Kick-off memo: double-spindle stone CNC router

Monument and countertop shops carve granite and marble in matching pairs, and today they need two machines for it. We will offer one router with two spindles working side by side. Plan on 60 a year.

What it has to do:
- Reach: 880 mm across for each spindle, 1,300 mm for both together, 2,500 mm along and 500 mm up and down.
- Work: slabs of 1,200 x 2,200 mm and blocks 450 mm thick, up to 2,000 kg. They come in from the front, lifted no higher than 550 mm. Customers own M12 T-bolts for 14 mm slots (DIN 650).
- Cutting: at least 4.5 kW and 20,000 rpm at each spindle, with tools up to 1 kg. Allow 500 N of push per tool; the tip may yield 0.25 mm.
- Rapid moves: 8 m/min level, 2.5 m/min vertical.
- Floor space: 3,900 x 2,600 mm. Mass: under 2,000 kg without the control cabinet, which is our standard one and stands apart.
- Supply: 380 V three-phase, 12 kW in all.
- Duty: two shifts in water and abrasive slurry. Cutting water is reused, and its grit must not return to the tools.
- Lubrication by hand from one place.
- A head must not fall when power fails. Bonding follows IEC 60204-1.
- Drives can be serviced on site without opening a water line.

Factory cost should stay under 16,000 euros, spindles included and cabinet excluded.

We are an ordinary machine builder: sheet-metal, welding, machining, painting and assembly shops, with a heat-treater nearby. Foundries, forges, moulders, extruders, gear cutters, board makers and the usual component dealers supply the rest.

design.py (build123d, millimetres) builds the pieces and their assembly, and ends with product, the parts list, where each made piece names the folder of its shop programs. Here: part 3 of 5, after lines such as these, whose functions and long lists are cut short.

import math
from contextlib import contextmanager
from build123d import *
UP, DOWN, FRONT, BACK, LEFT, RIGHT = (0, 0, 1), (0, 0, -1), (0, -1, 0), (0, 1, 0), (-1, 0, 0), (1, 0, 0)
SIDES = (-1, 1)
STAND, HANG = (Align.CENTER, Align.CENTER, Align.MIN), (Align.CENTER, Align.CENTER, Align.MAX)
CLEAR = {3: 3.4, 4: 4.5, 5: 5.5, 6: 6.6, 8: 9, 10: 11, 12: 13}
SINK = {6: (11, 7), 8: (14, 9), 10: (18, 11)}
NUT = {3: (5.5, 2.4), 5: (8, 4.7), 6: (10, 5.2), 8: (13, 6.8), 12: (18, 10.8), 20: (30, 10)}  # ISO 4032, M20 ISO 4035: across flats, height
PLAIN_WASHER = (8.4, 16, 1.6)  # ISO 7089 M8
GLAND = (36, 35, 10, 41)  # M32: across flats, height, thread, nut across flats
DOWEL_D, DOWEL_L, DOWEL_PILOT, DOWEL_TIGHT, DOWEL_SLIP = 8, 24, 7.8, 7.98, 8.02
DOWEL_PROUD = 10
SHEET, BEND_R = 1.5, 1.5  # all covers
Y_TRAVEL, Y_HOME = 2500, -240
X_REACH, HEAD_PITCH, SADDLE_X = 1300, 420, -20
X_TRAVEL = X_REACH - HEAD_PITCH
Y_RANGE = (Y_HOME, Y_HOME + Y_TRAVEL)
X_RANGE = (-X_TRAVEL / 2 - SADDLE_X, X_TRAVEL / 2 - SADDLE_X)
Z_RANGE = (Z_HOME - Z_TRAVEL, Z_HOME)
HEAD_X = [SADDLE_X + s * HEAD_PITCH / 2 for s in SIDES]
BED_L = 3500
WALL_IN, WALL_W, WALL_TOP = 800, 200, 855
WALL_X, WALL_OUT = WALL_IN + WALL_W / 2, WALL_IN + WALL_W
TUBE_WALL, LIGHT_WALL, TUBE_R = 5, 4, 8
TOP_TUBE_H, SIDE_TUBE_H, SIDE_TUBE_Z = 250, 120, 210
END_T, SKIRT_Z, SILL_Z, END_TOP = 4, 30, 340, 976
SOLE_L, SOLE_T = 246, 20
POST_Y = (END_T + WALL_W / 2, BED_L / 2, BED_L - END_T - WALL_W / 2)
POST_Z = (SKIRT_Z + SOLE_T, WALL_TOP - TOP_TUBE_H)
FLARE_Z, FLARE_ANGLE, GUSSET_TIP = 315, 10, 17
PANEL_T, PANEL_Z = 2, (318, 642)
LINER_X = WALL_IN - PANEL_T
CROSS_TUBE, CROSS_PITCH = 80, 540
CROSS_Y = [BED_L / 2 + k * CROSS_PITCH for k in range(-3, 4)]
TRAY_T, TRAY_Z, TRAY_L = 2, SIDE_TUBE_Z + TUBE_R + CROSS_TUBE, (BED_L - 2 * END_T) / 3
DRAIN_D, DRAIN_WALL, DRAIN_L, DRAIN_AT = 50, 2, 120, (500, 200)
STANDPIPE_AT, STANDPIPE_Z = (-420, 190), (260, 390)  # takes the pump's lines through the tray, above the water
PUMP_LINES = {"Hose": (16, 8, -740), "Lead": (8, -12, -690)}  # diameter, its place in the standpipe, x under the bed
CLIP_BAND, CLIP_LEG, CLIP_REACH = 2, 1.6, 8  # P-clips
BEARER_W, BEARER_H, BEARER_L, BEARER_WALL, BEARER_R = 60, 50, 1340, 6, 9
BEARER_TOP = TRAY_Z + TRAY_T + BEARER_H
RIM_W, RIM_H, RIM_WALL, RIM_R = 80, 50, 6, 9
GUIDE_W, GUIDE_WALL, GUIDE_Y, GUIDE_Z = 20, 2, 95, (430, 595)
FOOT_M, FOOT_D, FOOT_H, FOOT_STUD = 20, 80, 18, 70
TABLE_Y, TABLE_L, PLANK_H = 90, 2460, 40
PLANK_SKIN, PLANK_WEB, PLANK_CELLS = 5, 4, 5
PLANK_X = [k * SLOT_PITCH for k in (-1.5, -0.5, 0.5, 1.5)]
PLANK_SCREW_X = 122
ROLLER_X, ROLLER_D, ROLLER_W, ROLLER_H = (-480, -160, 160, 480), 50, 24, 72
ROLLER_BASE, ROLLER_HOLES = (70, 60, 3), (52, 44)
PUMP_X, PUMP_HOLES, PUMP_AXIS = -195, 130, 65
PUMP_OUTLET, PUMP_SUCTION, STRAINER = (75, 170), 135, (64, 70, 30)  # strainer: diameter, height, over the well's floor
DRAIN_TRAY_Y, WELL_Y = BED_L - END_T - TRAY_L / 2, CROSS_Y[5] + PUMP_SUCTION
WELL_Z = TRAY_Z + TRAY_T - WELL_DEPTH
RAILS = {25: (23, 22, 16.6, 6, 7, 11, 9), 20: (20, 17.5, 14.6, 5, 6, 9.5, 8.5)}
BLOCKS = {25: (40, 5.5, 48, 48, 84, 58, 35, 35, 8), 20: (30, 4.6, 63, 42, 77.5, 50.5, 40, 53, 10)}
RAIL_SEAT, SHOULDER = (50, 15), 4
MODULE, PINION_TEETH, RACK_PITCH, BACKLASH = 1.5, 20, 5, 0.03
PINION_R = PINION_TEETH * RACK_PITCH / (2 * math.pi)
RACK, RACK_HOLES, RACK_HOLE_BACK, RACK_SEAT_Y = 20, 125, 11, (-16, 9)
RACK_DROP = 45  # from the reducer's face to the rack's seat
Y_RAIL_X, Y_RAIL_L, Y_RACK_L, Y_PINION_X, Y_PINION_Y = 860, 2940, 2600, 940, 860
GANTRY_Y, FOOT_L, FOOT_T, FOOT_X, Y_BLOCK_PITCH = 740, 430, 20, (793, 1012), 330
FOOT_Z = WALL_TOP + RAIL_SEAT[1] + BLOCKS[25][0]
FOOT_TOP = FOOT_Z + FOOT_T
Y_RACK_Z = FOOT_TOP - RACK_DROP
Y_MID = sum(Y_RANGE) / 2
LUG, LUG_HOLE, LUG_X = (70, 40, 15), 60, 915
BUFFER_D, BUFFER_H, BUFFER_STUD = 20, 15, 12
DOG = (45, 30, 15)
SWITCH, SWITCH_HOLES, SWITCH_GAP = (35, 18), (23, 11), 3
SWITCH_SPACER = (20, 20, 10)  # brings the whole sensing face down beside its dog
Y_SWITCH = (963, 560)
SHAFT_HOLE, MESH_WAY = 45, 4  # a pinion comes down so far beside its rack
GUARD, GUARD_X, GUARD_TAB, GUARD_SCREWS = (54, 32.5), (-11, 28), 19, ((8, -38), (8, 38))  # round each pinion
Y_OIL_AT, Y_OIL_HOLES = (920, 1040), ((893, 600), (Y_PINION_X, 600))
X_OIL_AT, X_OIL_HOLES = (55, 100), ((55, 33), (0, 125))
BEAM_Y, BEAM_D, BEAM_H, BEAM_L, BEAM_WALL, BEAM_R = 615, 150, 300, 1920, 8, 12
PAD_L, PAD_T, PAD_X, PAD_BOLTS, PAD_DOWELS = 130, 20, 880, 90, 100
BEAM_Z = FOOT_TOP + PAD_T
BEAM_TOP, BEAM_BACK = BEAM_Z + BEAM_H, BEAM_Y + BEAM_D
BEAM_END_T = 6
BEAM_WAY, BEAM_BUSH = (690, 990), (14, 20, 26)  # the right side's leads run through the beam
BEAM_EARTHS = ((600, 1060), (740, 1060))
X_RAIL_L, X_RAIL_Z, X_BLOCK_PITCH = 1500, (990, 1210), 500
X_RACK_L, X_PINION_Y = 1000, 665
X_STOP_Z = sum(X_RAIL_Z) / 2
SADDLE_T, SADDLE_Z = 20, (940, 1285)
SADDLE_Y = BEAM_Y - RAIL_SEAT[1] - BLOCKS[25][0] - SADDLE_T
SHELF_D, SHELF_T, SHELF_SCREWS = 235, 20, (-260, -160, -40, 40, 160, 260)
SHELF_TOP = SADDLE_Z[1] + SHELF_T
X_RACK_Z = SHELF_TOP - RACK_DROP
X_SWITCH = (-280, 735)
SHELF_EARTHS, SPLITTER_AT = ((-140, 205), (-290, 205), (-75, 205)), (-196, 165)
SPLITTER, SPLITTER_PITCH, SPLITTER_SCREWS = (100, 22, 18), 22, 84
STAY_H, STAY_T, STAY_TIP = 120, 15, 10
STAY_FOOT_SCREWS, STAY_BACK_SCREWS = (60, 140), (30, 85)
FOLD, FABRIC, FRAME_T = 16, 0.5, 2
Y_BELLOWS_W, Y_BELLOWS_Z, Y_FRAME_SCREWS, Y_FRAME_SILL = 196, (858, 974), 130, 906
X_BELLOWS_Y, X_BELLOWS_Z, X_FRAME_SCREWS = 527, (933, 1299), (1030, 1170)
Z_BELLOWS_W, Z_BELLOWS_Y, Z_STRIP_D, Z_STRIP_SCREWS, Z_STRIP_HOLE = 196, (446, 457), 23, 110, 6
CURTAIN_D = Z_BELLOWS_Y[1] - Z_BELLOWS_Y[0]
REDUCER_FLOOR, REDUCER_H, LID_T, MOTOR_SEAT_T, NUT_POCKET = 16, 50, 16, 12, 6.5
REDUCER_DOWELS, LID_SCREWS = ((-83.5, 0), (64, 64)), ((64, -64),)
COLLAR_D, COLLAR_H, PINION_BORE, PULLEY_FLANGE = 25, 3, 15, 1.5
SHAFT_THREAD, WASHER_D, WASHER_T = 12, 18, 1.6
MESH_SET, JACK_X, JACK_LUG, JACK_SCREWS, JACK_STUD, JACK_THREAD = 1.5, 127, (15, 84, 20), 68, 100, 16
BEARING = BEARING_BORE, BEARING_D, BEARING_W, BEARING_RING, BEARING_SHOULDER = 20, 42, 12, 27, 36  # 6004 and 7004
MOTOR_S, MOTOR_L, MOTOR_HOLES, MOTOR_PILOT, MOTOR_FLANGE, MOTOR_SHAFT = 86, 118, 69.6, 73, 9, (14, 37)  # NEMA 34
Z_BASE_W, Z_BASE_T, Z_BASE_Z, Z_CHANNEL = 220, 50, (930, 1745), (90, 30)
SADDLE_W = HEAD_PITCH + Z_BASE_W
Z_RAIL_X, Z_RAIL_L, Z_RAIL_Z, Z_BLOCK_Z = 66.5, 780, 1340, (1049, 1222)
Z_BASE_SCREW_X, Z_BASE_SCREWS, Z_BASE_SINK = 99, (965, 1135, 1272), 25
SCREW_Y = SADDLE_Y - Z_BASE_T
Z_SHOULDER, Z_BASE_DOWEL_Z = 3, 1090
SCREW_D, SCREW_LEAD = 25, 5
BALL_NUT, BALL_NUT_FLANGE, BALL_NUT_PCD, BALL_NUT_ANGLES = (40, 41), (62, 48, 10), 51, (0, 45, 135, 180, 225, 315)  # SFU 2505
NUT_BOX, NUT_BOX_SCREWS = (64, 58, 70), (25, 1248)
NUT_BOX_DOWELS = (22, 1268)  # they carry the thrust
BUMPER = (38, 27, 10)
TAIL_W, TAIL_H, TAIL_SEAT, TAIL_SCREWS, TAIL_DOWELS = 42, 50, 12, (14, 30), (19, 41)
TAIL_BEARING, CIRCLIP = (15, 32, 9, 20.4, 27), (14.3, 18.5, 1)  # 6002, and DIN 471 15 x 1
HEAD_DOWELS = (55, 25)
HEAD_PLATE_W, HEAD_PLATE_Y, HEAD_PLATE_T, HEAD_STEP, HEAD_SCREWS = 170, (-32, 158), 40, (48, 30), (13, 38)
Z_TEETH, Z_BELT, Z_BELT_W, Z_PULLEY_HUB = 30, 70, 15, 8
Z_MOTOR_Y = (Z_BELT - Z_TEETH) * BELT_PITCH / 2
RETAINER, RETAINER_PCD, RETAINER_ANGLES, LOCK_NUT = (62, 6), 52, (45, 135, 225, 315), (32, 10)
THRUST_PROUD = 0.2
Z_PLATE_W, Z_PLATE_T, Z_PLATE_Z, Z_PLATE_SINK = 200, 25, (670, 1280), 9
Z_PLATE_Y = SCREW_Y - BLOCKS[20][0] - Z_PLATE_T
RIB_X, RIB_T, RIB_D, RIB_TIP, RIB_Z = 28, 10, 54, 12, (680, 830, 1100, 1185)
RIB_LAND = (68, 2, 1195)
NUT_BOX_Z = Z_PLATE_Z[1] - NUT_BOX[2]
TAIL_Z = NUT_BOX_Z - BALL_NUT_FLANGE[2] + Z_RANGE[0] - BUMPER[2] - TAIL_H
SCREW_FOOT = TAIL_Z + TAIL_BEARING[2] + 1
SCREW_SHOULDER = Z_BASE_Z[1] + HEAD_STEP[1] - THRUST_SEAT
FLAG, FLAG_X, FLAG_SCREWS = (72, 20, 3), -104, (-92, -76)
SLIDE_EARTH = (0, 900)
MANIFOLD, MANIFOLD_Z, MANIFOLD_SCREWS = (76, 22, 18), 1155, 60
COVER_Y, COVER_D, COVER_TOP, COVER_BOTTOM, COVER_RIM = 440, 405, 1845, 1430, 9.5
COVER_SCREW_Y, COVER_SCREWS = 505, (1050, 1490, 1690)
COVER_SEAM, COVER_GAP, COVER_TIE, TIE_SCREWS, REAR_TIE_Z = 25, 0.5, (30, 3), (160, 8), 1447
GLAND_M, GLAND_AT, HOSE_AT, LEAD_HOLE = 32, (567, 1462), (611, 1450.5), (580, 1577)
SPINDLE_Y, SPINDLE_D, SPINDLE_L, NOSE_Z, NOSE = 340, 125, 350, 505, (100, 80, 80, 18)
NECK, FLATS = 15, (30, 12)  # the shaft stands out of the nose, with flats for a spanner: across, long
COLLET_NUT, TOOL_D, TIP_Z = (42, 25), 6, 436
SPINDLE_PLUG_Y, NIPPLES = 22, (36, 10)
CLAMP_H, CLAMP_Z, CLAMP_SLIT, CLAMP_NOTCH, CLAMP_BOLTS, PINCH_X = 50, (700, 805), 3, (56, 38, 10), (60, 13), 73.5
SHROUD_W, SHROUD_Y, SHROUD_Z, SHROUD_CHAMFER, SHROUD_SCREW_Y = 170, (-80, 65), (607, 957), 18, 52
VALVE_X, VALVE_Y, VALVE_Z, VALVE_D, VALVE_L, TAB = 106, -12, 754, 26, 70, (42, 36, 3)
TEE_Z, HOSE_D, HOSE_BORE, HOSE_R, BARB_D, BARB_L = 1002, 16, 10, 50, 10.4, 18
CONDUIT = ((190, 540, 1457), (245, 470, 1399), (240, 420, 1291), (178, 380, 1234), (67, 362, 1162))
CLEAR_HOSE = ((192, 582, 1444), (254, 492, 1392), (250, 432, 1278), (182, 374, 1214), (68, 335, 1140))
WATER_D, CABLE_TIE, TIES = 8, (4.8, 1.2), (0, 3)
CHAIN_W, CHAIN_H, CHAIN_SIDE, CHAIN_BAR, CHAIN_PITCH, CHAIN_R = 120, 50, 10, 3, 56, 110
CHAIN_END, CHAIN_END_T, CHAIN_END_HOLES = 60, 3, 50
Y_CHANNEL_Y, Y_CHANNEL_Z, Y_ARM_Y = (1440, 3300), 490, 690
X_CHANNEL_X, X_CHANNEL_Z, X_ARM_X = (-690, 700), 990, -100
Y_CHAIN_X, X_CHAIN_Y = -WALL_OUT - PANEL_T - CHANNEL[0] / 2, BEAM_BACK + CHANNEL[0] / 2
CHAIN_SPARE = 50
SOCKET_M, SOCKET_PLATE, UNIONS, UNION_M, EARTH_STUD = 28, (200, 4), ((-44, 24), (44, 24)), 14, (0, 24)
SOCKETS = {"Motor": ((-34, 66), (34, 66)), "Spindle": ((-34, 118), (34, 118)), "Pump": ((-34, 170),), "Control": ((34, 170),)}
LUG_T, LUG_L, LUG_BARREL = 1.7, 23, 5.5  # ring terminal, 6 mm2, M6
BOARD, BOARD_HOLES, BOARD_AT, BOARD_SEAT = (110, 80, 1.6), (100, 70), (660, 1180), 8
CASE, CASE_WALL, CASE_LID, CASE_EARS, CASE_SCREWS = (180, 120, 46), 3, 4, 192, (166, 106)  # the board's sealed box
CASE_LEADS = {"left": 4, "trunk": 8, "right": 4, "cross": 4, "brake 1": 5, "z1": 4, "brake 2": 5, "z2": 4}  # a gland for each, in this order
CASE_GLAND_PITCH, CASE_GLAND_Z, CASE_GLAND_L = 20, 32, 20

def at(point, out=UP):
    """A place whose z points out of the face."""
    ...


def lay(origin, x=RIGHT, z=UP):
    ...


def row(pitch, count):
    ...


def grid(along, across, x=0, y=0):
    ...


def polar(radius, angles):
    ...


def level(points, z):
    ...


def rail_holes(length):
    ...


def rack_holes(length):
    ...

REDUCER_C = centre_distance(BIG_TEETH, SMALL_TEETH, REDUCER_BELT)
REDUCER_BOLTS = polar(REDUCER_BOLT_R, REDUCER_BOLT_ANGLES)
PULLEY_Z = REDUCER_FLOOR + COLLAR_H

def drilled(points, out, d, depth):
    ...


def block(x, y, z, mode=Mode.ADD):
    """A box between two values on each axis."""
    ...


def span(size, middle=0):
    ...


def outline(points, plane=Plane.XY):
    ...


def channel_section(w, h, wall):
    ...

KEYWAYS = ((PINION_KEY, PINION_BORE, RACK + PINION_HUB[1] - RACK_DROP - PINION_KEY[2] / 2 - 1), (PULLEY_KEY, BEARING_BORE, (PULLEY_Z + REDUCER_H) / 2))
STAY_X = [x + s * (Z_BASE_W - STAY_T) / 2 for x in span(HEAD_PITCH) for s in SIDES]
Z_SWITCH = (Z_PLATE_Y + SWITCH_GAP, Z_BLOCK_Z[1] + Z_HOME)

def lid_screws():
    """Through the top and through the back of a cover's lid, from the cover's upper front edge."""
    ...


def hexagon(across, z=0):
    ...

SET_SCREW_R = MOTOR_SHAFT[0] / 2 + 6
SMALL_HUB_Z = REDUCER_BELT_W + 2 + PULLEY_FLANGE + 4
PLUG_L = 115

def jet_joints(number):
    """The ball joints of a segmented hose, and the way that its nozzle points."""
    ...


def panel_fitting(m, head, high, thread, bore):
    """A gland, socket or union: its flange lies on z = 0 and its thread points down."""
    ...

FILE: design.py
def make_socket(poles):
    with BuildPart() as socket:
        add(panel_fitting(SOCKET_M, 34, 20, 22, 22))
        with Locations((0, 0, 8)):
            Cylinder(11, 30, align=HANG)
        block((9, 11), span(3), (8, 20))  # key
        with Locations(*level(polar(7, range(0, 360, 360 // poles)), 8)):  # pins: the live side is the cabinet's plug
            Cylinder(1, 9, align=STAND)
    return socket.part


def make_panel_nut(m, across):
    with BuildPart() as nut:
        extrude(hexagon(across), 4)
        Hole(m / 2)
    return nut.part


CASE_GLANDS = dict(zip(CASE_LEADS, row(CASE_GLAND_PITCH, len(CASE_LEADS))))


def make_junction_box():
    """Its back lies on z = 0, and its glands point to -y."""
    long, wide, high = CASE
    with BuildPart() as case:
        with BuildSketch():
            RectangleRounded(long, wide, 6)
        extrude(amount=high)
        block(span(long - 2 * CASE_WALL), span(wide - 2 * CASE_WALL), (CASE_WALL, high), Mode.SUBTRACT)
        block(span(CASE_EARS + 12), span(30), (0, CASE_WALL))
        for holes, r, top in ((CASE_SCREWS, 6, high), (BOARD_HOLES, 4, BOARD_SEAT)):  # bosses with brass inserts
            with Locations(*grid(*holes)):
                Cylinder(r, top, align=STAND)
            drilled(level(grid(*holes), top), UP, 3, 7)
        for name, x in CASE_GLANDS.items():
            d = CASE_LEADS[name]
            with Locations(at((x, -wide / 2, CASE_GLAND_Z), FRONT)):
                Cylinder(d / 2 + 5.5, CASE_GLAND_L, align=STAND)
            drilled([(x, -wide / 2 - CASE_GLAND_L, CASE_GLAND_Z)], FRONT, d, CASE_GLAND_L + CASE_WALL)
        drilled([(x, 0, CASE_WALL) for x in span(CASE_EARS)], UP, CLEAR[4], CASE_WALL)
    return case.part


def make_junction_box_lid():  # with its gasket
    with BuildPart() as lid:
        with BuildSketch():
            RectangleRounded(*CASE[:2], 6)
        extrude(amount=CASE_LID)
        drilled(level(grid(*CASE_SCREWS), CASE_LID), UP, CLEAR[3], CASE_LID)
    return lid.part


def pleats(section, length, folds):
    """Coated fabric, folded from section(0) in to section(1) and out again along z, with a flat flange at each end."""
    step = (length - 2 * FABRIC) / (2 * folds)
    with BuildPart() as bellows:
        loft([outline(section(k % 2, k % 2, FABRIC), Plane.XY.offset(FABRIC + k * step)) for k in range(2 * folds + 1)], ruled=True)
        for z in (0, length - FABRIC):
            extrude(outline(section(0, 1, 0), Plane.XY.offset(z)), FABRIC, dir=UP)
    return bellows.part


def make_y_bellows(length, folds):
    arch = lambda i: [(i - Y_BELLOWS_W / 2, 0), (i - Y_BELLOWS_W / 2, Y_BELLOWS_Z[1] - Y_BELLOWS_Z[0] - i), (Y_BELLOWS_W / 2 - i, Y_BELLOWS_Z[1] - Y_BELLOWS_Z[0] - i), (Y_BELLOWS_W / 2 - i, 0)]
    return pleats(lambda a, b, t: arch(a * (FOLD - t)) + arch(b * (FOLD - t) + t)[::-1], length, folds)


def make_x_bellows(length, folds):
    high = X_BELLOWS_Z[1] - X_BELLOWS_Z[0]
    hook = lambda i: [(i, 0), (i, high - i), (BEAM_BACK - X_BELLOWS_Y, high - i)]
    return pleats(lambda a, b, t: hook(a * (FOLD - t)) + hook(b * (FOLD - t) + t)[::-1], length, folds)


def make_curtain(wide, deep, length, folds):
    edge = lambda i: [(-wide / 2, i), (wide / 2, i)]
    return pleats(lambda a, b, t: edge(a * (deep - t)) + edge(b * (deep - t) + t)[::-1], length, folds)


def make_middle_bellows():  # a splash curtain between the heads, which keep their distance
    high = X_BELLOWS_Z[1] - SADDLE_Z[0]
    with BuildPart() as bellows:
        add(make_curtain(Z_BELLOWS_W, CURTAIN_D, high, 18))
        for z in (FOLD, high - 2 * FOLD):  # hems, for the hook-and-loop tape
            block(span(Z_BELLOWS_W), (CURTAIN_D - FABRIC, CURTAIN_D), span(2 * FOLD, z))
    return bellows.part


def chain_loop(travel, offset):
    """How far the bend's centre lies from the fixed end, with the moving end so far from mid-travel."""
    return CHAIN_END / 2 + CHAIN_SPARE + travel / 4 + offset / 2


def make_drag_chain(travel, offset):
    loop, low, start = chain_loop(travel, offset), CHAIN_H / 2, CHAIN_END / 2 + CHAIN_H / 2
    with BuildLine() as path:
        Line((start, low), (loop, low))
        ThreePointArc((loop, low), (loop + CHAIN_R, low + CHAIN_R), (loop, low + 2 * CHAIN_R))
        Line((loop, low + 2 * CHAIN_R), (offset + start, low + 2 * CHAIN_R))
    count = round(path.wire().length / CHAIN_PITCH)
    pins = [path.wire() @ (k / count) for k in range(count + 1)]
    links = [Location((a + b) / 2, math.degrees(math.atan2(b.Y - a.Y, b.X - a.X))) for a, b in zip(pins, pins[1:])]
    with BuildPart() as chain:
        with BuildSketch(Plane.XZ):
            with Locations(*pins):
                Circle(CHAIN_H / 2)
            with Locations(*links):
                Rectangle(CHAIN_PITCH - 12, CHAIN_H - 8)
            with Locations(pins[0], pins[-1]):
                Rectangle(CHAIN_H / 2, CHAIN_H - 8, align=(Align.MAX, Align.CENTER))
        extrude(amount=CHAIN_W / 2, both=True)
        Box(4 * travel, CHAIN_W - 2 * CHAIN_SIDE, 4 * travel, mode=Mode.SUBTRACT)
        with BuildSketch(Plane.XZ):
            with Locations(*links):
                with Locations(*[(0, y) for y in span(CHAIN_H - 14 - CHAIN_BAR)]):
                    Rectangle(16, CHAIN_BAR)
        extrude(amount=CHAIN_W / 2, both=True)
    return chain.part


def make_chain_end():
    with BuildPart() as end:
        extrude(channel_section(CHAIN_W, CHAIN_H - 8, CHAIN_END_T), CHAIN_END / 2, both=True)
        drilled([(0, y, CHAIN_END_T) for y in span(CHAIN_END_HOLES)], UP, CLEAR[6], CHAIN_END_T)
        for y in row(12, 8):  # comb, to tie the cables to
            block((-CHAIN_END / 2 - 12, -CHAIN_END / 2), span(6, y), (0, CHAIN_END_T))
    return end.part


# ---------------------------------------------------------------- where each copy goes, in the order of assembly
PLACES, BODIES, JOINS, ORDER, JOINTS, STOPS, COUPLES, SLINGS, DRIVES = {}, {"bed": []}, [], [], [], [], [], [], []
bench = {"body": "bed", "steps": ORDER}


@contextmanager
def in_hand(**now):
    before = dict(bench)
    bench.update(now)
    yield
    bench.update(before)


def body(name):
    return in_hand(body=name)


@contextmanager
def group(name, *path):
    """What is built aside first, and then comes in along the path."""
    steps = []
    with in_hand(steps=steps):
        yield
    bench["steps"].append({"group": name, "steps": steps})
    step(["@" + name], *path)


def move(way, travel):
    return tuple(Vector(way) * travel)


def step(names, *path, **more):
    """The path leads from a copy's place outward."""
    way = {"path": [list(p) for p in path or [move(UP, 400)]]} if bench["steps"] and not more else more
    bench["steps"].append({"put": list(names), **way})


def copies(name, places):
    known = PLACES.setdefault(name, [])
    names = [f"{name}-{len(known) + k + 1}" for k in range(len(places))]
    known += places
    BODIES.setdefault(bench["body"], []).extend(names)
    return names


def put(name, places, *path, **more):
    """One copy for a place, a list of copies for a list of places."""
    names = copies(name, places if isinstance(places, list) else [places])
    step(names, *path, **more)
    return names if isinstance(places, list) else names[0]


def join(how, first, second):
    first, second = ([c] if isinstance(c, str) else c for c in (first, second))
    JOINS.extend([first[k % len(first)], second[k % len(second)], how] for k in range(max(len(first), len(second))))


LOCKED = ", thread lock"  # medium strength: on what turns, and where the grip is too short to stay tight


def screws(m, length, points, out, lock=""):
    return put(f"Cap screw M{m}x{length}{lock}", [at(p, out) for p in points], move(out, length + 40))


def buttons(m, length, points, out, lock=LOCKED):
    return put(f"Button screw M{m}x{length}{lock}", [at(p, out) for p in points], move(out, length + 4))


def nylocs(m, points, out):
    return put(f"Nyloc nut M{m}", [at(p, out) for p in points], move(out, 20))


def dowels(points, out, holder):
    """Pressed into the face that looks `out`."""
    join("press", put("Dowel", [at(p, out) * Pos(0, 0, DOWEL_PROUD - DOWEL_L) for p in points], move(out, 30)), holder)


def hose_end(root, barb):
    """A hose is pushed down over an upright barb, and clipped."""
    hose = put("Hose end", Pos(*root), move(UP, 30))
    join("press", hose, barb)
    join("clamp", put("Hose clip", lay(root, BACK) * Pos(0, 0, BARB_L / 2), move(UP, 30)), hose)


def oil_manifold(name, place, out, length):
    put(name, place, move(out, 30))
    screws(5, length, through(place, [(x, 0, MANIFOLD[2]) for x in span(MANIFOLD_SCREWS)]), out)


def pinion_guard(place):
    """Under a 20 mm plate, whose top carries the reducer at `place`."""
    put("Pinion guard", place * Pos(0, 0, -FOOT_T), move(DOWN, 40))
    buttons(4, 10, through(place, level(GUARD_SCREWS, -FOOT_T - SHEET)), DOWN)


def earth_lug(point, way, out):
    """On a face that is kept bare of paint; returns where its screw's head lies."""
    put("Earth lug", lay(point, way, out), move(out, 20))
    return [Vector(point) + Vector(out) * LUG_T]


def through(place, points):
    return [tuple((place * Pos(*p)).position) for p in points]


def joint(name, kind, on, point, axis, **more):
    JOINTS.append({"name": name, "type": kind, "on": on, "moves": more.pop("moves", name), "at": list(point), "axis": list(axis), **more})


def panel_fit(name, nut, points, out, t):
    fittings = put(name, [at(p, out) for p in points], move(out, 60))
    put(nut, [at(Vector(p) - Vector(out) * t, -Vector(out)) for p in points], move(out, -25))
    return fittings


def rail(name, size, length, place, out, screw):
    track = put(name, place, move(out, 100))
    screws(RAILS[size][3], screw, through(place, [(x, 0, RAILS[size][1] - RAILS[size][6]) for x in rail_holes(length)]), out)
    return track


def rack(name, length, place, screw):
    bar = put(name, place)
    screws(6, screw, through(place, [(x, -RACK_HOLE_BACK, RACK - SINK[6][1]) for x in rack_holes(length)]), UP)
    return bar


def home_switch(place, out, spacer=0):
    if spacer:
        put("Switch spacer", place * Pos(SWITCH_HOLES[0], 0, 0), move(out, 30))
    put("Home switch", place * Pos(0, 0, spacer), move(out, 30))
    return screws(3, 25 + spacer, through(place, [(SWITCH_HOLES[0], y, spacer + SWITCH[1]) for y in span(SWITCH_HOLES[1])]), out)


def bearing(name, place, turning, *path):
    with body(turning):
        inner = copies(name + " inner ring", [place])
    outer = copies(name + " outer ring", [place])
    step(inner + outer, *path)
    return inner[0], outer[0]


def motor(name, place, rotor):
    """Returns its case and shaft."""
    case = copies(name, [place])
    if name == "Z motor":
        case += copies("Z brake", [place * Pos(0, 0, -MOTOR_L)])
    with body(rotor):
        shaft = copies(name + " shaft", [place])
    step(case + shaft)
    return case[0], shaft[0]


def pulley(name, place, turning, set_screw, out):
    with body(turning):
        wheel = put(name, place, move(out, 60))
        tip, end = through(place, [(0, 0, set_screw), (0, SET_SCREW_R, set_screw)])
        way = (Vector(end) - Vector(tip)).normalized()
        put("Set screw M4x6" + LOCKED, at(end, way), move(way, 12))
    return wheel

def fit_bed():
    legs = [(s, y) for s in SIDES for y in POST_Y]
    soles = put("Sole plate", [lay((s * (WALL_IN + SOLE_L / 2), y, SKIRT_Z + SOLE_T / 2), (s, 0, 0)) for s, y in legs])
    posts = put("Post", [lay((s * WALL_X, y, sum(POST_Z) / 2), UP, RIGHT) for s, y in legs])
    sides = put("Side tube", [lay((s * WALL_X, (a + b) / 2, SIDE_TUBE_Z + SIDE_TUBE_H / 2), BACK) for s in SIDES for a, b in zip(POST_Y, POST_Y[1:])], move(UP, 500))
    cross = put("Cross tube", [Pos(0, y, TRAY_Z - CROSS_TUBE / 2) for y in CROSS_Y], move(UP, 500))
    tops = put("Top tube", [lay((s * WALL_X, BED_L / 2, WALL_TOP - TOP_TUBE_H / 2), BACK) for s in SIDES])
    ends = [put("End plate", lay((0, y, 0), RIGHT, FRONT), move(way, 100)) for y, way in ((END_T, FRONT), (BED_L, BACK))]
    join("weld", posts, soles)
    inset, chain_wall = WALL_W / 2 - TUBE_R - END_T / 2, []
    for k, s in enumerate(SIDES):
        out, mine, feet = (s, 0, 0), posts[3 * k:3 * k + 3], soles[3 * k:3 * k + 3]
        join("weld", mine, tops[k])
        join("weld", [mine[0], mine[1], mine[1], mine[2]], [sides[2 * k + n // 2] for n in range(4)])
        join("weld", cross, [mine[0], sides[2 * k], sides[2 * k], mine[1], sides[2 * k + 1], sides[2 * k + 1], mine[2]])
        join("weld", ends, tops[k])
        join("weld", ends, [mine[0], mine[2]])
        webs = ((0, 1), (1, -1), (1, 1), (2, -1))
        gussets = put("Leg gusset", [lay((s * WALL_OUT, POST_Y[n] + u * inset + s * END_T / 2, POST_Z[0]), out, (0, -s, 0)) for n, u in webs], move(out, 100))
        lean = math.radians(FLARE_ANGLE)
        flares = put("Leg flare", [lay((s * WALL_OUT, y, FLARE_Z), (s * math.sin(lean), 0, -math.cos(lean)), (s * math.cos(lean), 0, math.sin(lean))) for y in POST_Y], move(out, 100))
        join("weld", gussets, [mine[n] for n, _ in webs])
        join("weld", gussets, [flares[n] for n, _ in webs])
        join("weld", ends, [flares[0], flares[2]])
        for y in (END_T, BED_L / 2):
            panel = put("Wall panel", lay((s * (WALL_OUT + PANEL_T / 2) - PANEL_T / 2, y, PANEL_Z[0]), BACK, RIGHT), move(out, 100))
            join("weld", panel, [tops[k], sides[2 * k + (y > END_T)]])
            chain_wall += [panel] * (s < 0)
    join("weld", put("Y rail seat", [lay((s * Y_RAIL_X, GANTRY_Y + Y_MID, WALL_TOP), BACK) for s in SIDES]), tops)
    join("weld", put("Y rack seat", [lay((s * (Y_PINION_X - PINION_R - RACK_HOLE_BACK), Y_PINION_Y + Y_MID, WALL_TOP), (0, -s, 0)) for s in SIDES]), tops)
    lugs = [(s * LUG_X, GANTRY_Y + end + u * (FOOT_L / 2 + BUFFER_H), (0, -u, 0)) for u, end in zip(SIDES, Y_RANGE) for s in SIDES]
    join("weld", put("Stop lug", [lay((x, y, WALL_TOP), UP, way) for x, y, way in lugs]), tops)
    join("weld", put("Home dog", [lay((s * (Y_SWITCH[0] - SWITCH_GAP - DOG[2] / 2), Y_SWITCH[1] + Y_HOME, WALL_TOP + DOG[0] / 2), UP, RIGHT) for s in SIDES]), tops)
    # The steel frame is stress-relieved here. The stainless pieces stay out of the furnace, and are welded in afterwards.
    trays = []
    for k in range(3):
        trays.append(put("Drain tray" if k == 2 else "Tray", Pos(0, END_T + TRAY_L * (k + 0.5), TRAY_Z), move(UP, 700)))
    join("weld", trays[:2], trays[1:])
    under = [trays[int((y - END_T) // TRAY_L)] for y in CROSS_Y]
    join("weld", cross, under)
    join("weld", [trays[0], trays[2]], ends)
    join("weld", put("Tray end", [lay((0, y, TRAY_Z + TRAY_T), RIGHT, FRONT) for y in (END_T + TRAY_T, BED_L - END_T)], move(UP, 700)), trays[::2])
    well = put("Pump well", Pos(PUMP_X, WELL_Y, WELL_Z), move(UP, 700))
    floor = put("Well floor", Pos(PUMP_X, WELL_Y, WELL_Z - TRAY_T), move(DOWN, 100))
    mouths = [Pos(DRAIN_AT[0], DRAIN_TRAY_Y + DRAIN_AT[1], TRAY_Z - DRAIN_L), Pos(PUMP_X, WELL_Y, WELL_Z - TRAY_T - DRAIN_L)]
    spigots = put("Drain spigot", mouths, move(DOWN, 60))
    way = (STANDPIPE_AT[0], DRAIN_TRAY_Y + STANDPIPE_AT[1])
    standpipe = put("Standpipe", Pos(*way, STANDPIPE_Z[0]), move(UP, 700))
    join("weld", [well, spigots[0], standpipe], trays[2])
    join("weld", floor, [well, spigots[1]])
    bearers = put("Table bearer", [Pos(0, y, BEARER_TOP - BEARER_H / 2) for y in CROSS_Y[:5]], move(UP, 700))
    bearers.append(put("Pump bearer", Pos(0, CROSS_Y[5], BEARER_TOP - BEARER_H / 2), move(UP, 700)))
    join("weld", bearers, under[:6])
    liners = [[put(name, lay((s * (WALL_IN - PANEL_T / 2) - PANEL_T / 2, y, SILL_Z), BACK, RIGHT), (-s * 30, 0, 0), move(UP, 700)) for s in SIDES] for name, y in (("Front liner", 0), ("Rear liner", BED_L / 2))]
    join("weld", *liners)
    for name, y, pair, tray in zip(("Front rim", "Rear rim"), (RIM_W / 2, BED_L - RIM_W / 2), liners, trays[::2]):
        for other in (tops, tray, trays[1]):
            join("weld", pair, other)
        join("weld", pair, put(name, Pos(0, y, SILL_Z + RIM_H / 2), move(UP, 700)))
    join("weld", put("Splash guide", [lay((s * LINER_X, GUIDE_Y, sum(GUIDE_Z) / 2), UP, (-s, 0, 0)) for s in SIDES], move(UP, 600)), liners[0])
    mouth = (Y_CHAIN_X, Y_CHANNEL_Y[0], Y_CHANNEL_Z)
    channel = put("Y chain tray", lay(mouth, BACK), move(LEFT, 200))
    plate = put("Socket plate", lay(mouth, RIGHT, FRONT), move(LEFT, 200))
    join("weld", channel, [*chain_wall, plate])
    join("weld", plate, chain_wall[0])

    for s, y in legs:
        step(copies("Levelling foot", [Pos(s * WALL_X, y, 0)]) + copies("Foot nut", [Pos(s * WALL_X, y, SKIRT_Z - NUT[FOOT_M][1])]), move(DOWN, 100))
    front = lambda points: through(lay(mouth, RIGHT, FRONT), level(points, SOCKET_PLATE[1]))
    stud = front([EARTH_STUD])
    screws(6, 16, earth_lug(Vector(stud[0]) + Vector(BACK) * SOCKET_PLATE[1], UP, BACK), BACK)
    nylocs(6, stud, FRONT)
    for name, places in SOCKETS.items():
        panel_fit(name + " socket", "Socket nut", front(places), FRONT, SOCKET_PLATE[1])
    panel_fit("Water union", "Union nut", front(UNIONS), FRONT, SOCKET_PLATE[1])
    for z, out in zip(STANDPIPE_Z, (DOWN, UP)):
        join("press", put("Standpipe cap", lay((*way, z), RIGHT, -Vector(out)), move(out, 40)), standpipe)
    for name, (d, _, x) in PUMP_LINES.items():
        put(name + " P-clip", [lay((x, y, TRAY_Z - CROSS_TUBE), RIGHT, DOWN) for y in CROSS_Y[3:6]], move(DOWN, 30))
        buttons(5, 8, [(x + d / 2 + CLIP_REACH, y, TRAY_Z - CROSS_TUBE - CLIP_LEG) for y in CROSS_Y[3:6]], DOWN)
    join("press", put("Drain cap", list(mouths), move(DOWN, 40)), spigots)
    put("Table plank", [lay((x, TABLE_Y, BEARER_TOP), BACK) for x in PLANK_X], move(BACK, 40), move(UP, 700))
    screws(6, 12, [(x + s * PLANK_SCREW_X, y, BEARER_TOP + PLANK_SKIN) for x in PLANK_X for s in SIDES for y in CROSS_Y[:5]], UP, LOCKED)
    pump = put("Pump", Pos(PUMP_X, CROSS_Y[5], BEARER_TOP), move(UP, 700))
    screws(6, 12, [(x, CROSS_Y[5], BEARER_TOP + 5) for x in span(PUMP_HOLES, PUMP_X)], UP, LOCKED)
    hose_end((PUMP_X, CROSS_Y[5] + PUMP_OUTLET[0], BEARER_TOP + PUMP_OUTLET[1] - BARB_L), pump)
    for k, x in enumerate(ROLLER_X, 1):
        place, axle = Pos(x, RIM_W / 2, SILL_Z + RIM_H), (x, RIM_W / 2, SILL_Z + RIM_H + ROLLER_H - ROLLER_D / 2)
        with body(f"roller {k}"):
            wheel = copies("Roller wheel", [Pos(*axle)])
        step(copies("Roller fork", [place]) + wheel, move(UP, 700))
        buttons(6, 10, through(place, level(grid(*ROLLER_HOLES), ROLLER_BASE[2])), UP)
        joint(f"roller {k}", "hinge", "bed", axle, RIGHT)
    for s in SIDES:
        rail("Y rail", 25, Y_RAIL_L, lay((s * Y_RAIL_X, GANTRY_Y + Y_MID, WALL_TOP + RAIL_SEAT[1]), BACK), UP, 25)
    racks = [rack("Y rack", Y_RACK_L, lay((s * (Y_PINION_X - PINION_R), Y_PINION_Y + Y_MID, Y_RACK_Z), (0, -s, 0)), 25) for s in SIDES]
    buffers = [put("Buffer", at((x, y, WALL_TOP + LUG_HOLE), way), move(way, 15), move(UP, 100)) for x, y, way in lugs]
    return racks, buffers


def fit_reducer(name, place, edge, bar, axis, hand):
    """On the body in hand, `edge` from the rim of its plate; `hand` says which way its pinion turns as the axis runs forward."""
    carrier, turning, rotor = bench["body"], name + " pinion", name + " rotor"
    origin, nose = through(place, [(0, 0, 0), (REDUCER_C, 0, 0)])
    outward = (Vector(nose) - Vector(origin)).normalized()
    up = lambda z, x=0: place * Pos(x, 0, z)
    face = REDUCER_H + MOTOR_SEAT_T
    with group(name + " reducer", move(outward, MESH_WAY), move(UP, 300)):
        housing = put("Reducer housing", place)
        dowels(through(place, level(REDUCER_DOWELS, REDUCER_H)), UP, housing)
        lower = bearing("Pinion bearing", up(REDUCER_FLOOR - BEARING_W), turning, move(UP, 80))
        with body(turning):
            shaft = put("Pinion shaft", place, move(UP, 120))
            for key, ((_, deep, _), d, z) in zip(("Pinion key", "Pulley key"), KEYWAYS):
                put(key, up(z, d / 2 - deep), move(outward, 12))
            wheel = put("Big pulley", up(PULLEY_Z), move(UP, 80))
            pinion = put("Pinion", up(-RACK_DROP), move(DOWN, 40))
            put("Pinion washer", up(-RACK_DROP - WASHER_T), move(DOWN, 20))
            buttons(6, 12, through(place, [(0, 0, -RACK_DROP - WASHER_T)]), DOWN)
        upper = bearing("Pinion bearing", up(REDUCER_H), turning, move(UP, 30))
        join("press", [lower[0], upper[0], wheel, pinion], shaft)
        join("press", lower[1], housing)
        belt = put("Reducer belt", up(PULLEY_Z + PULLEY_FLANGE + 1), move(UP, 60))
        with group(name + " lid", move(UP, 100)):
            put("Reducer lid", up(REDUCER_H))
            with group(name + " motor", move(UP, 100)):
                case, spindle = motor("Motor", up(face, REDUCER_C) * Rot(180, 0, 0), rotor)
                small = pulley("Small pulley", up(PULLEY_Z + PULLEY_FLANGE + 0.5, REDUCER_C), rotor, SMALL_HUB_Z, DOWN)
            corners = grid(MOTOR_HOLES, MOTOR_HOLES, REDUCER_C)
            put("Nut M6", [place * lay(p, RIGHT, DOWN) for p in level(corners, REDUCER_H + NUT_POCKET)], move(DOWN, 20))
            screws(6, 20, through(place, level(corners, face + MOTOR_FLANGE)), UP)
        screws(6, 30, through(place, level(LID_SCREWS, REDUCER_H + LID_T)), UP)
    put("Washer M8", [Pos(*p) for p in through(place, level(REDUCER_BOLTS, REDUCER_H + LID_T))], move(UP, 20))
    screws(8, 80, through(place, level(REDUCER_BOLTS, REDUCER_H + LID_T + PLAIN_WASHER[2])), UP)
    on_stud = lambda x: place * at((x, 0, -JACK_LUG[2] / 2), RIGHT)
    put("Jack stud" + LOCKED, on_stud(edge - JACK_THREAD), move(outward, 40))
    put("Nut M8", on_stud(JACK_X - JACK_LUG[0] / 2 - NUT[8][1]), move(outward, JACK_STUD))
    put("Jack lug", up(0, JACK_X), move(outward, JACK_STUD))
    screws(6, 35, through(place, [(JACK_X, y, -JACK_LUG[2]) for y in span(JACK_SCREWS)]), DOWN)
    put("Nut M8", on_stud(JACK_X + JACK_LUG[0] / 2), move(outward, JACK_STUD))
    joint(turning, "hinge", carrier, origin, UP)
    joint(rotor, "hinge", carrier, nose, UP)
    COUPLES.append({"follows": turning, "drive": axis, "ratio": hand * 360 / (PINION_TEETH * RACK_PITCH), "between": [pinion, bar], "unit": True})
    COUPLES.append({"follows": rotor, "drive": turning, "between": [small, wheel], "belt": belt})
    DRIVES.append({"joint": axis, "by": [case, spindle], "rated": 1100, "peak": 1900, "speed": 166})


def y_manifold(side):
    return lay((side * Y_OIL_AT[0], BEAM_Y, Y_OIL_AT[1]), RIGHT, FRONT)


X_MANIFOLD = Pos(SADDLE_X + X_OIL_AT[0], SADDLE_Y + X_OIL_AT[1], SHELF_TOP)
JUNCTION_BOX = lay((-BEAM_L / 2 - BEAM_END_T, *BOARD_AT), FRONT, LEFT)


def fit_gantry(racks, buffers):
    for y, way in zip(span(Y_BLOCK_PITCH, GANTRY_Y)[::-1], (BACK, FRONT)):
        put("Y block", [lay((s * Y_RAIL_X, y, WALL_TOP + RAIL_SEAT[1]), way) for s in SIDES], move(FRONT, y - 200), move(UP, 200))
    middle = BEAM_Y + BEAM_D / 2
    with group("gantry"):
        beam = put("Beam", Pos(0, middle, BEAM_Z + BEAM_H / 2))
        pads = put("Beam pad", [Pos(s * PAD_X, middle, FOOT_TOP) for s in SIDES], move(DOWN, 100))
        ends = [put("Beam end", lay((s * (BEAM_L + BEAM_END_T) / 2 - BEAM_END_T / 2, X_BELLOWS_Y, X_BELLOWS_Z[0]), BACK, RIGHT), (s * 100, 0, 0)) for s in SIDES]
        seats = put("X rail seat", [lay((0, BEAM_Y, z), RIGHT, FRONT) for z in X_RAIL_Z], move(FRONT, 100))
        pitch_line = (HEAD_PITCH / 2, X_PINION_Y - PINION_R)
        seats.append(put("X rack seat", Pos(pitch_line[0], pitch_line[1] - RACK_HOLE_BACK, BEAM_TOP)))
        reach = (X_TRAVEL + SADDLE_W) / 2 + BUFFER_H
        lugs = put("Stop lug", [lay((s * reach, BEAM_Y, X_STOP_Z), FRONT, (-s, 0, 0)) for s in SIDES], move(FRONT, 100))
        dog = put("Home dog", lay((X_SWITCH[0] - X_TRAVEL / 2, X_SWITCH[1] + SWITCH_GAP + DOG[2] / 2, BEAM_TOP + DOG[1] / 2), RIGHT, FRONT))
        channel = put("X chain tray", Pos(X_CHANNEL_X[0], X_CHAIN_Y, X_CHANNEL_Z), move(BACK, 200))
        join("weld", beam, [*pads, *ends, *seats, *lugs, dog, channel])
        feet = []
        for s, name, pad in zip(SIDES, ("Left gantry foot", "Right gantry foot"), pads):
            join("press", put("Dowel", [Pos(s * PAD_X, y, FOOT_TOP - DOWEL_L / 2) for y in span(PAD_DOWELS, middle)], move(DOWN, 40)), pad)
            feet.append(put(name, Pos(s * Y_RAIL_X, GANTRY_Y, FOOT_Z), move(DOWN, 100)))
            screws(10, 25, level(grid(PAD_BOLTS, PAD_BOLTS, s * PAD_X, middle), FOOT_Z + SINK[10][1]), DOWN)
            home_switch(lay((s * Y_SWITCH[0], Y_SWITCH[1], FOOT_Z), (s, 0, 0), DOWN), DOWN, SWITCH_SPACER[2])
            pinion_guard(lay((s * Y_PINION_X, Y_PINION_Y, FOOT_TOP), (s, 0, 0)))
            join("press", put("Cable bush", at((s * (BEAM_L / 2 + BEAM_END_T), *BEAM_WAY), (s, 0, 0)), (s * 20, 0, 0)), ends[s > 0])
            oil_manifold("Y oil manifold", y_manifold(s), FRONT, 25)
    screws(6, 20, [p for s in SIDES for y in span(Y_BLOCK_PITCH, GANTRY_Y) for p in level(grid(*BLOCKS[25][6:8], s * Y_RAIL_X, y), FOOT_TOP - SINK[6][1])], UP)
    for s, name, bar in zip(SIDES, ("left", "right"), racks):
        fit_reducer(name, lay((s * Y_PINION_X, Y_PINION_Y, FOOT_TOP), (s, 0, 0)), FOOT_X[1] - Y_PINION_X, bar, "y", s)
    for z in X_RAIL_Z:
        rail("X rail", 25, X_RAIL_L, lay((0, BEAM_Y - RAIL_SEAT[1], z), RIGHT, FRONT), FRONT, 25)
    bar = rack("X rack", X_RACK_L, Pos(*pitch_line, X_RACK_Z), 20)
    stops = [put("Buffer", at((s * reach, BEAM_Y - LUG_HOLE, X_STOP_Z), (-s, 0, 0)), (-s * 15, 0, 0), move(FRONT, 100)) for s in SIDES]
    for point, way in zip(BEAM_EARTHS, (DOWN, BACK)):
        buttons(6, 8, earth_lug((-BEAM_L / 2 - BEAM_END_T, *point), way, LEFT), LEFT)
    put("Junction box", JUNCTION_BOX, move(LEFT, 30))
    buttons(4, 8, through(JUNCTION_BOX, [(x, 0, CASE_WALL) for x in span(CASE_EARS)]), LEFT, "")  # no thread lock near the box's ABS
    put("Junction board", JUNCTION_BOX * Pos(0, 0, BOARD_SEAT), move(LEFT, 60))
    buttons(3, 6, through(JUNCTION_BOX, level(grid(*BOARD_HOLES), BOARD_SEAT + BOARD[2])), LEFT, "")
    put("Junction box lid", JUNCTION_BOX * Pos(0, 0, CASE[2]), move(LEFT, 30))
    buttons(3, 10, through(JUNCTION_BOX, level(grid(*CASE_SCREWS), CASE[2] + CASE_LID)), LEFT, "")
    joint("y", "slide", "bed", (0, GANTRY_Y, FOOT_Z), BACK, moves="gantry", range=list(Y_RANGE))
    STOPS.extend({"joint": "y", "at": end, "between": [feet[1], buffer]} for end, buffer in zip(Y_RANGE, buffers[1::2]))
    return bar, stops


def fit_saddle(bar, buffers):
    for x, way in zip(span(X_BLOCK_PITCH, SADDLE_X), (LEFT, RIGHT)):
        put("X block", [lay((x, BEAM_Y - RAIL_SEAT[1], z), way, FRONT) for z in X_RAIL_Z], move(RIGHT, X_RAIL_L / 2 + 60 - x), move(FRONT, 100))
    place = lay((SADDLE_X, SADDLE_Y + SADDLE_T, 0), RIGHT, FRONT)
    saddle = put("Saddle", place * Pos(0, SADDLE_Z[0], 0), move(FRONT, 200))
    screws(6, 20, through(place, [p for x in span(X_BLOCK_PITCH) for z in X_RAIL_Z for p in level(grid(*BLOCKS[25][6:8], x, z), SADDLE_T - SINK[6][1])]), FRONT)
    dowels([(x, SADDLE_Y, Z_BASE_DOWEL_Z) for x in HEAD_X], FRONT, saddle)
    place = Pos(SADDLE_X, SADDLE_Y, SADDLE_Z[1])
    with group("shelf"):
        put("Shelf", place)
        put("Head stay", [lay((SADDLE_X + x - STAY_T / 2, SADDLE_Y, SHELF_TOP), BACK, RIGHT) for x in STAY_X])
        screws(6, 25, through(place, [(x, y, SINK[6][1]) for x in STAY_X for y in STAY_FOOT_SCREWS]), DOWN)
        home_switch(lay((SADDLE_X + X_SWITCH[0], X_SWITCH[1], SADDLE_Z[1]), FRONT, DOWN), DOWN, SWITCH_SPACER[2])
        pinion_guard(lay((HEAD_X[1], X_PINION_Y, SHELF_TOP), BACK))
    screws(8, 40, through(place, [(x, SADDLE_T / 2, SHELF_T) for x in SHELF_SCREWS]), UP)
    for point in through(place, level(SHELF_EARTHS, SHELF_T)):
        buttons(6, 12, earth_lug(point, BACK, UP), UP)
    splitter = put("Water splitter", place * Pos(*SPLITTER_AT, SHELF_T))
    screws(5, 30, through(place, [(x, SPLITTER_AT[1], SHELF_T + SPLITTER[2]) for x in span(SPLITTER_SCREWS, SPLITTER_AT[0])]), UP)
    for x in row(SPLITTER_PITCH, 3):
        hose_end((SADDLE_X + SPLITTER_AT[0] + x, SADDLE_Y + SPLITTER_AT[1], SHELF_TOP + SPLITTER[2]), splitter)
    oil_manifold("Oil manifold", X_MANIFOLD, UP, 30)
    fit_reducer("cross", lay((HEAD_X[1], X_PINION_Y, SHELF_TOP), BACK), SADDLE_Y + SHELF_D - X_PINION_Y, bar, "x", -1)
    joint("x", "slide", "gantry", (SADDLE_X, SADDLE_Y, X_STOP_Z), RIGHT, moves="saddle", range=list(X_RANGE))
    STOPS.extend({"joint": "x", "at": end, "between": [saddle, buffer]} for end, buffer in zip(X_RANGE, buffers))
    return saddle


def fit_z_axis(n, x):
    axis, slide, turning, rotor = f"z{n}", f"slide {n}", f"screw {n}", f"z{n} rotor"
    on_axis = lambda z: lay((x, SCREW_Y, z), BACK)
    with group(f"base {n}", move(FRONT, 200)):
        base = put("Z base", lay((x, SADDLE_Y, Z_BASE_Z[0]), RIGHT, FRONT))
        dowels([(x, SCREW_Y + Z_CHANNEL[1], TAIL_Z + z) for z in TAIL_DOWELS], FRONT, base)
        dowels([(x + s * HEAD_DOWELS[0], SCREW_Y + HEAD_DOWELS[1], Z_BASE_Z[1]) for s in SIDES], UP, base)
        tail = put("Tail block", Pos(x, SCREW_Y, TAIL_Z), move(FRONT, 100))
        screws(6, 25, [(x + s * TAIL_SCREWS[0], SADDLE_Y - SINK[6][1], TAIL_Z + TAIL_SCREWS[1]) for s in SIDES], BACK)
        lower = put("Z bumper", on_axis(TAIL_Z + TAIL_H), move(FRONT, 100))
        for s in SIDES:
            rail("Z rail", 20, Z_RAIL_L, lay((x + s * Z_RAIL_X, SCREW_Y, Z_RAIL_Z), UP, FRONT), FRONT, 20)
    screws(8, 40, [(x + s * Z_BASE_SCREW_X, SCREW_Y + Z_BASE_SINK, z) for s in SIDES for z in Z_BASE_SCREWS], FRONT)
    screws(6, 40, [(x + s * (Z_BASE_W - STAY_T) / 2, SCREW_Y + Z_BASE_SINK, SHELF_TOP + z) for s in SIDES for z in STAY_BACK_SCREWS], FRONT)
    with body(slide):
        for z, way in zip(Z_BLOCK_Z, (DOWN, UP)):
            put("Z block", [lay((x + s * Z_RAIL_X, SCREW_Y, z), way, FRONT) for s in SIDES], move(UP, Z_BASE_Z[1] + 60 - z))
    with group(f"screw {n}", move(UP, 70), move(FRONT, 150)):
        with body(turning):
            screw = copies("Ball screw", [on_axis(SCREW_SHOULDER)])[0]
        with body(slide):
            nut = copies("Ball nut", [Pos(x, SCREW_Y, NUT_BOX_Z)])[0]
            step([screw, nut])
            housing = put("Nut housing", Pos(x, SCREW_Y, NUT_BOX_Z), move(UP, 650))
            screws(6, 25, through(Pos(x, SCREW_Y, 0), level(polar(BALL_NUT_PCD / 2, BALL_NUT_ANGLES), NUT_BOX_Z - BALL_NUT_FLANGE[2])), DOWN)
            dowels([(x + s * NUT_BOX_DOWELS[0], Z_PLATE_Y + Z_PLATE_T, NUT_BOX_DOWELS[1]) for s in SIDES], FRONT, housing)
    bearing("Tail bearing", on_axis(SCREW_FOOT - TAIL_BEARING[2]), turning, move(DOWN, 40))  # it floats in its seat as the screw warms
    with body(turning):
        put("Circlip", on_axis(SCREW_FOOT - TAIL_BEARING[2] - CIRCLIP[2]), in_place="opened")
    top, step_z, face = Pos(x, SCREW_Y, 0), Z_BASE_Z[1] + HEAD_STEP[1], Z_BASE_Z[1] + HEAD_PLATE_T - MOTOR_SEAT_T
    ring_z = step_z + THRUST_PROUD
    pulley_z = ring_z + LOCK_NUT[1] + 0.5
    with group(f"head plate {n}"):
        plate = put("Head plate", Pos(x, SCREW_Y, Z_BASE_Z[1]))
        upper = put("Z bumper", on_axis(Z_BASE_Z[1] - BUMPER[2]), move(DOWN, 30))
        with group(f"z{n} motor", move(DOWN, 100)):
            case, shaft = motor("Z motor", lay((x, SCREW_Y + Z_MOTOR_Y, face), BACK), rotor)
        corners = grid(MOTOR_HOLES, MOTOR_HOLES, x, SCREW_Y + Z_MOTOR_Y)
        nylocs(6, level(corners, face + MOTOR_SEAT_T), UP)
        screws(6, 30, level(corners, face - MOTOR_FLANGE), DOWN)
    join("glue", [lower, upper], [tail, plate])
    screws(8, 45, through(top, [(s * Z_RAIL_X, y, step_z) for s in SIDES for y in HEAD_SCREWS]), UP)
    for k in range(2):
        bearing("Thrust bearing", on_axis(SCREW_SHOULDER + k * BEARING_W), turning, move(UP, 100))
    with body(turning):
        put("Lock nut", on_axis(ring_z), move(UP, 100))
    put("Bearing retainer", Pos(x, SCREW_Y, ring_z), move(UP, 100))
    screws(5, 16, through(top, level(polar(RETAINER_PCD / 2, RETAINER_ANGLES), ring_z + RETAINER[1])), UP)
    wheel = pulley("Z pulley", on_axis(pulley_z), turning, Z_PULLEY_HUB / 2, UP)
    belt = put("Z belt", on_axis(pulley_z + Z_PULLEY_HUB + PULLEY_FLANGE + 1), move(UP, 60))
    driver = pulley("Z motor pulley", lay((x, SCREW_Y + Z_MOTOR_Y, pulley_z), BACK), rotor, Z_PULLEY_HUB / 2, UP)  # the motor then slides back to tighten the belt
    joint(axis, "slide", "saddle", (x, SCREW_Y, NUT_BOX_Z), UP, moves=slide, range=list(Z_RANGE))
    joint(turning, "hinge", "saddle", (x, SCREW_Y, SCREW_SHOULDER), UP)
    joint(rotor, "hinge", "saddle", (x, SCREW_Y + Z_MOTOR_Y, face), UP)
    STOPS.extend({"joint": axis, "at": end, "between": pair} for end, pair in zip(Z_RANGE, ([nut, lower], [housing, upper])))
    COUPLES.append({"follows": turning, "drive": axis, "ratio": -360 / SCREW_LEAD, "between": [screw, nut], "unit": True})
    COUPLES.append({"follows": rotor, "drive": turning, "between": [driver, wheel], "belt": belt})
    DRIVES.append({"joint": axis, "by": [case, shaft], "rated": 3000, "peak": 6000, "speed": 50, "brake": True})


def fit_slide(n, x):
    slide, turning = bench["body"], f"spindle {n}"
    face = lambda points, off=0: [(x + u, Z_PLATE_Y + off, z) for u, z in points]
    on_axis = lambda z, u=0, v=0: Pos(x + u, SPINDLE_Y + v, z)
    with group(f"plate {n}", move(FRONT, 300)):
        plate = put("Z plate", lay((x, Z_PLATE_Y + Z_PLATE_T, Z_PLATE_Z[0]), RIGHT, FRONT))
        join("weld", put("Z rib", [lay((x + s * RIB_X + RIB_T / 2, Z_PLATE_Y + Z_PLATE_T + RIB_LAND[1], RIB_Z[0]), UP, LEFT) for s in SIDES], move(BACK, 100)), plate)
        dowels(face([(0, z) for z in CLAMP_Z]), FRONT, plate)
        clamps = put("Spindle clamp", [on_axis(z) for z in CLAMP_Z], move(FRONT, 100))
        screws(8, 40, face([p for z in CLAMP_Z for p in grid(2 * CLAMP_BOLTS[0], 2 * CLAMP_BOLTS[1], 0, z)], Z_PLATE_T), BACK)
    screws(6, 25, face([p for s in SIDES for z in Z_BLOCK_Z for p in grid(BLOCKS[20][7], BLOCKS[20][6], s * Z_RAIL_X, z)], Z_PLATE_SINK), FRONT)
    screws(6, 30, face([(s * NUT_BOX_SCREWS[0], NUT_BOX_SCREWS[1]) for s in SIDES], Z_PLATE_SINK), FRONT, LOCKED)
    buttons(6, 12, earth_lug(face([SLIDE_EARTH])[0], UP, FRONT), FRONT)
    spindle = copies("Spindle", [on_axis(NOSE_Z)])[0]
    with body(turning):
        shaft = copies("Spindle shaft", [on_axis(NOSE_Z - NECK)])[0]
    step([spindle, shaft], move(UP, 420), move(FRONT, 200))
    screws(8, 60, [(x + PINCH_X, SPINDLE_Y - CLAMP_NOTCH[1], z + s * CLAMP_BOLTS[1]) for z in CLAMP_Z for s in SIDES], FRONT)
    join("clamp", clamps, spindle)
    with body(turning):
        collet = put("Collet", on_axis(NOSE_Z - NECK), move(DOWN, 40))
        put("Collet nut", on_axis(NOSE_Z - NECK), move(DOWN, 40))
        join("clamp", collet, put("Engraving bit", on_axis(TIP_Z), move(DOWN, 38), move(FRONT, 100)))
    put("Spindle plug", on_axis(NOSE_Z + SPINDLE_L + 4, 0, SPINDLE_PLUG_Y), move(UP, 40))
    put("Home flag", lay((x + FLAG_X, Z_PLATE_Y, Z_BLOCK_Z[1]), RIGHT, FRONT), move(FRONT, 50))
    buttons(4, 10, face([(u, Z_BLOCK_Z[1]) for u in FLAG_SCREWS], -FLAG[2]), FRONT)
    oil_manifold("Oil manifold", lay((x, Z_PLATE_Y, MANIFOLD_Z), RIGHT, FRONT), FRONT, 30)
    valves = [lay((x + s * VALVE_X, SPINDLE_Y + VALVE_Y, VALVE_Z), (s, 0, 0)) for s in SIDES]
    with group(f"shroud {n}", move(FRONT, 250)):
        shroud = put("Shroud", on_axis(SHROUD_Z[0]))
        join("weld", shroud, [put("Shroud lid", on_axis(SHROUD_Z[1] - SHEET)), *put("Valve tab", valves)])
        join("weld", shroud, put("Shroud panel", lay((x, SPINDLE_Y + SHROUD_Y[0], SHROUD_Z[1]), RIGHT, FRONT), move(FRONT, 50)))
    cases = []
    for k, (s, place) in enumerate(zip(SIDES, valves)):
        out, number = (s, 0, 0), 2 * n - 2 + k
        buttons(5, 10, [(x + s * SHROUD_W / 2, SPINDLE_Y + SHROUD_SCREW_Y, z) for z in CLAMP_Z], out)
        stem = place * Pos(0, 0, VALVE_L / 2)
        cases += copies("Valve", [place])
        with body(f"valve {number + 1}"):
            handle = copies("Valve handle", [stem])[0]
        step([cases[-1], handle], move(out, 60))
        joint(f"valve {number + 1}", "hinge", slide, stem.position, out, range=[0, 90], holds_by=[cases[-1], handle])
        root, (joints, last) = Pos(place.position) * Pos(0, 0, -TAB[2]), jet_joints(number)
        step(copies(JET_NAMES[number], [root]) + copies("Nozzle", [root * at(joints[-1], last)]), move(DOWN, 14))
    with group(f"hoses {n}", move(UP, 40), move(FRONT, 150)):
        middle = (x, SPINDLE_Y + VALVE_Y, TEE_Z)
        tee = put("Hose tee", Pos(*middle))
        hoses = []
        for s in SIDES:
            with group(f"branch {n} {'left' if s < 0 else 'right'}", (s * 40, 0, 0)):
                place = lay(middle, (s, 0, 0))
                hoses.append(put("Branch hose", place))
                join("clamp", put("Hose clip", place * lay((14 + BARB_L / 2, 0, 0), DOWN, RIGHT), (-s * 20, 0, 0)), hoses[-1])
                join("clamp", put("Hose clip", place * Pos(VALVE_X, 0, VALVE_Z + VALVE_L + BARB_L / 2 - TEE_Z), move(DOWN, 20)), hoses[-1])
    join("press", hoses, tee)
    join("press", hoses, cases)
    hose_end((*middle[:2], TEE_Z + 14), tee)
    joint(turning, "hinge", slide, (x, SPINDLE_Y, NOSE_Z), UP)
    DRIVES.append({"joint": turning, "by": [spindle, shaft], "rated": 2.2, "peak": 2.9, "speed": 24000 * 6})


def fasten_bellows(bellows, frames):
    join("glue", bellows, frames)  # by hook-and-loop tape that is glued to both, so that it peels off to reach the screws and rails


def loop_section(k):
    """Across a head's hanging loop, at one point of its conduit; x points to the clear hose."""
    points = [Vector(p) for p in ((Z_BASE_W / 2 + SHEET + GLAND[1], *GLAND_AT), *CONDUIT, (0, SPINDLE_Y + SPINDLE_PLUG_Y, NOSE_Z + SPINDLE_L + 4 + PLUG_L))]
    way, aside = (points[k + 2] - points[k]).normalized(), Vector(CLEAR_HOSE[k]) - points[k + 1]
    return lay(points[k + 1], aside - way * aside.dot(way), way)

def fit_z_cover(n, x):
    step_z, hole = Z_BASE_Z[1] + HEAD_STEP[1], Z_STRIP_HOLE
    strips = []
    for name, place in ((f"slide {n}", Pos(x, Z_PLATE_Y, Z_PLATE_Z[1])), ("saddle", lay((x, Z_BELLOWS_Y[0] + Z_STRIP_D, step_z), LEFT))):
        with body(name):
            strips.append(put("Z bellows strip", place, move(FRONT, 100)))
            buttons(4, 10, through(place, [(u, hole, FRAME_T) for u in span(Z_STRIP_SCREWS)]), UP)
    with body(f"slide {n}"):
        bellows = put("Z bellows", Pos(x, Z_BELLOWS_Y[0], Z_PLATE_Z[1] + FRAME_T), move(FRONT, 100))
    fasten_bellows(bellows, strips)
    SLINGS.append([bellows, "saddle", f"slide {n}"])
    half = Z_BASE_W / 2 + SHEET
    with group(f"cover {n}", move(UP, 1000)):
        band = put("Cover band", Pos(x, COVER_Y, COVER_TOP))
        sides = [put(name, lay((x + s * half, COVER_Y, COVER_TOP), (0, s, 0), (s, 0, 0)), (s * 50, 0, 0)) for s, name in zip(SIDES, ("Left cover side", "Right cover side"))]
        ties = [Pos(x, COVER_Y + COVER_SEAM, COVER_TOP - SHEET - COVER_TIE[1]), lay((x, COVER_Y + COVER_D - SHEET, REAR_TIE_Z), RIGHT, FRONT)]
        for cross in (band, *put("Cover tie", ties, move(BACK, COVER_D))):
            join("weld", cross, sides)
        panel_fit("Conduit gland", "Conduit gland nut", [(x + half, *GLAND_AT)], RIGHT, SHEET)
        put("Hose grommet", at((x + half, *HOSE_AT), RIGHT), move(RIGHT, 20))
        put("Lead grommet", at((x - half, *LEAD_HOLE), LEFT), move(LEFT, 20))
        home_switch(lay((x - half, *Z_SWITCH), BACK, LEFT), LEFT)
        nylocs(3, [(x - half + SHEET, Z_SWITCH[0] + SWITCH_HOLES[0], z) for z in span(SWITCH_HOLES[1], Z_SWITCH[1])], RIGHT)
    for s in SIDES:
        buttons(5, 10, [(x + s * half, COVER_SCREW_Y, z) for z in COVER_SCREWS], (s, 0, 0))
    corner = Pos(x, COVER_Y, COVER_TOP)
    put("Cover lid", corner, move(UP, 5), move(BACK, COVER_D))
    for points, out in lid_screws():
        buttons(4, 6, through(corner, points), out)
    for k in TIES:
        with body("saddle" if k < 2 else f"slide {n}"):
            put("Cable tie", Pos(x, 0, 0) * loop_section(k), in_place="tied")
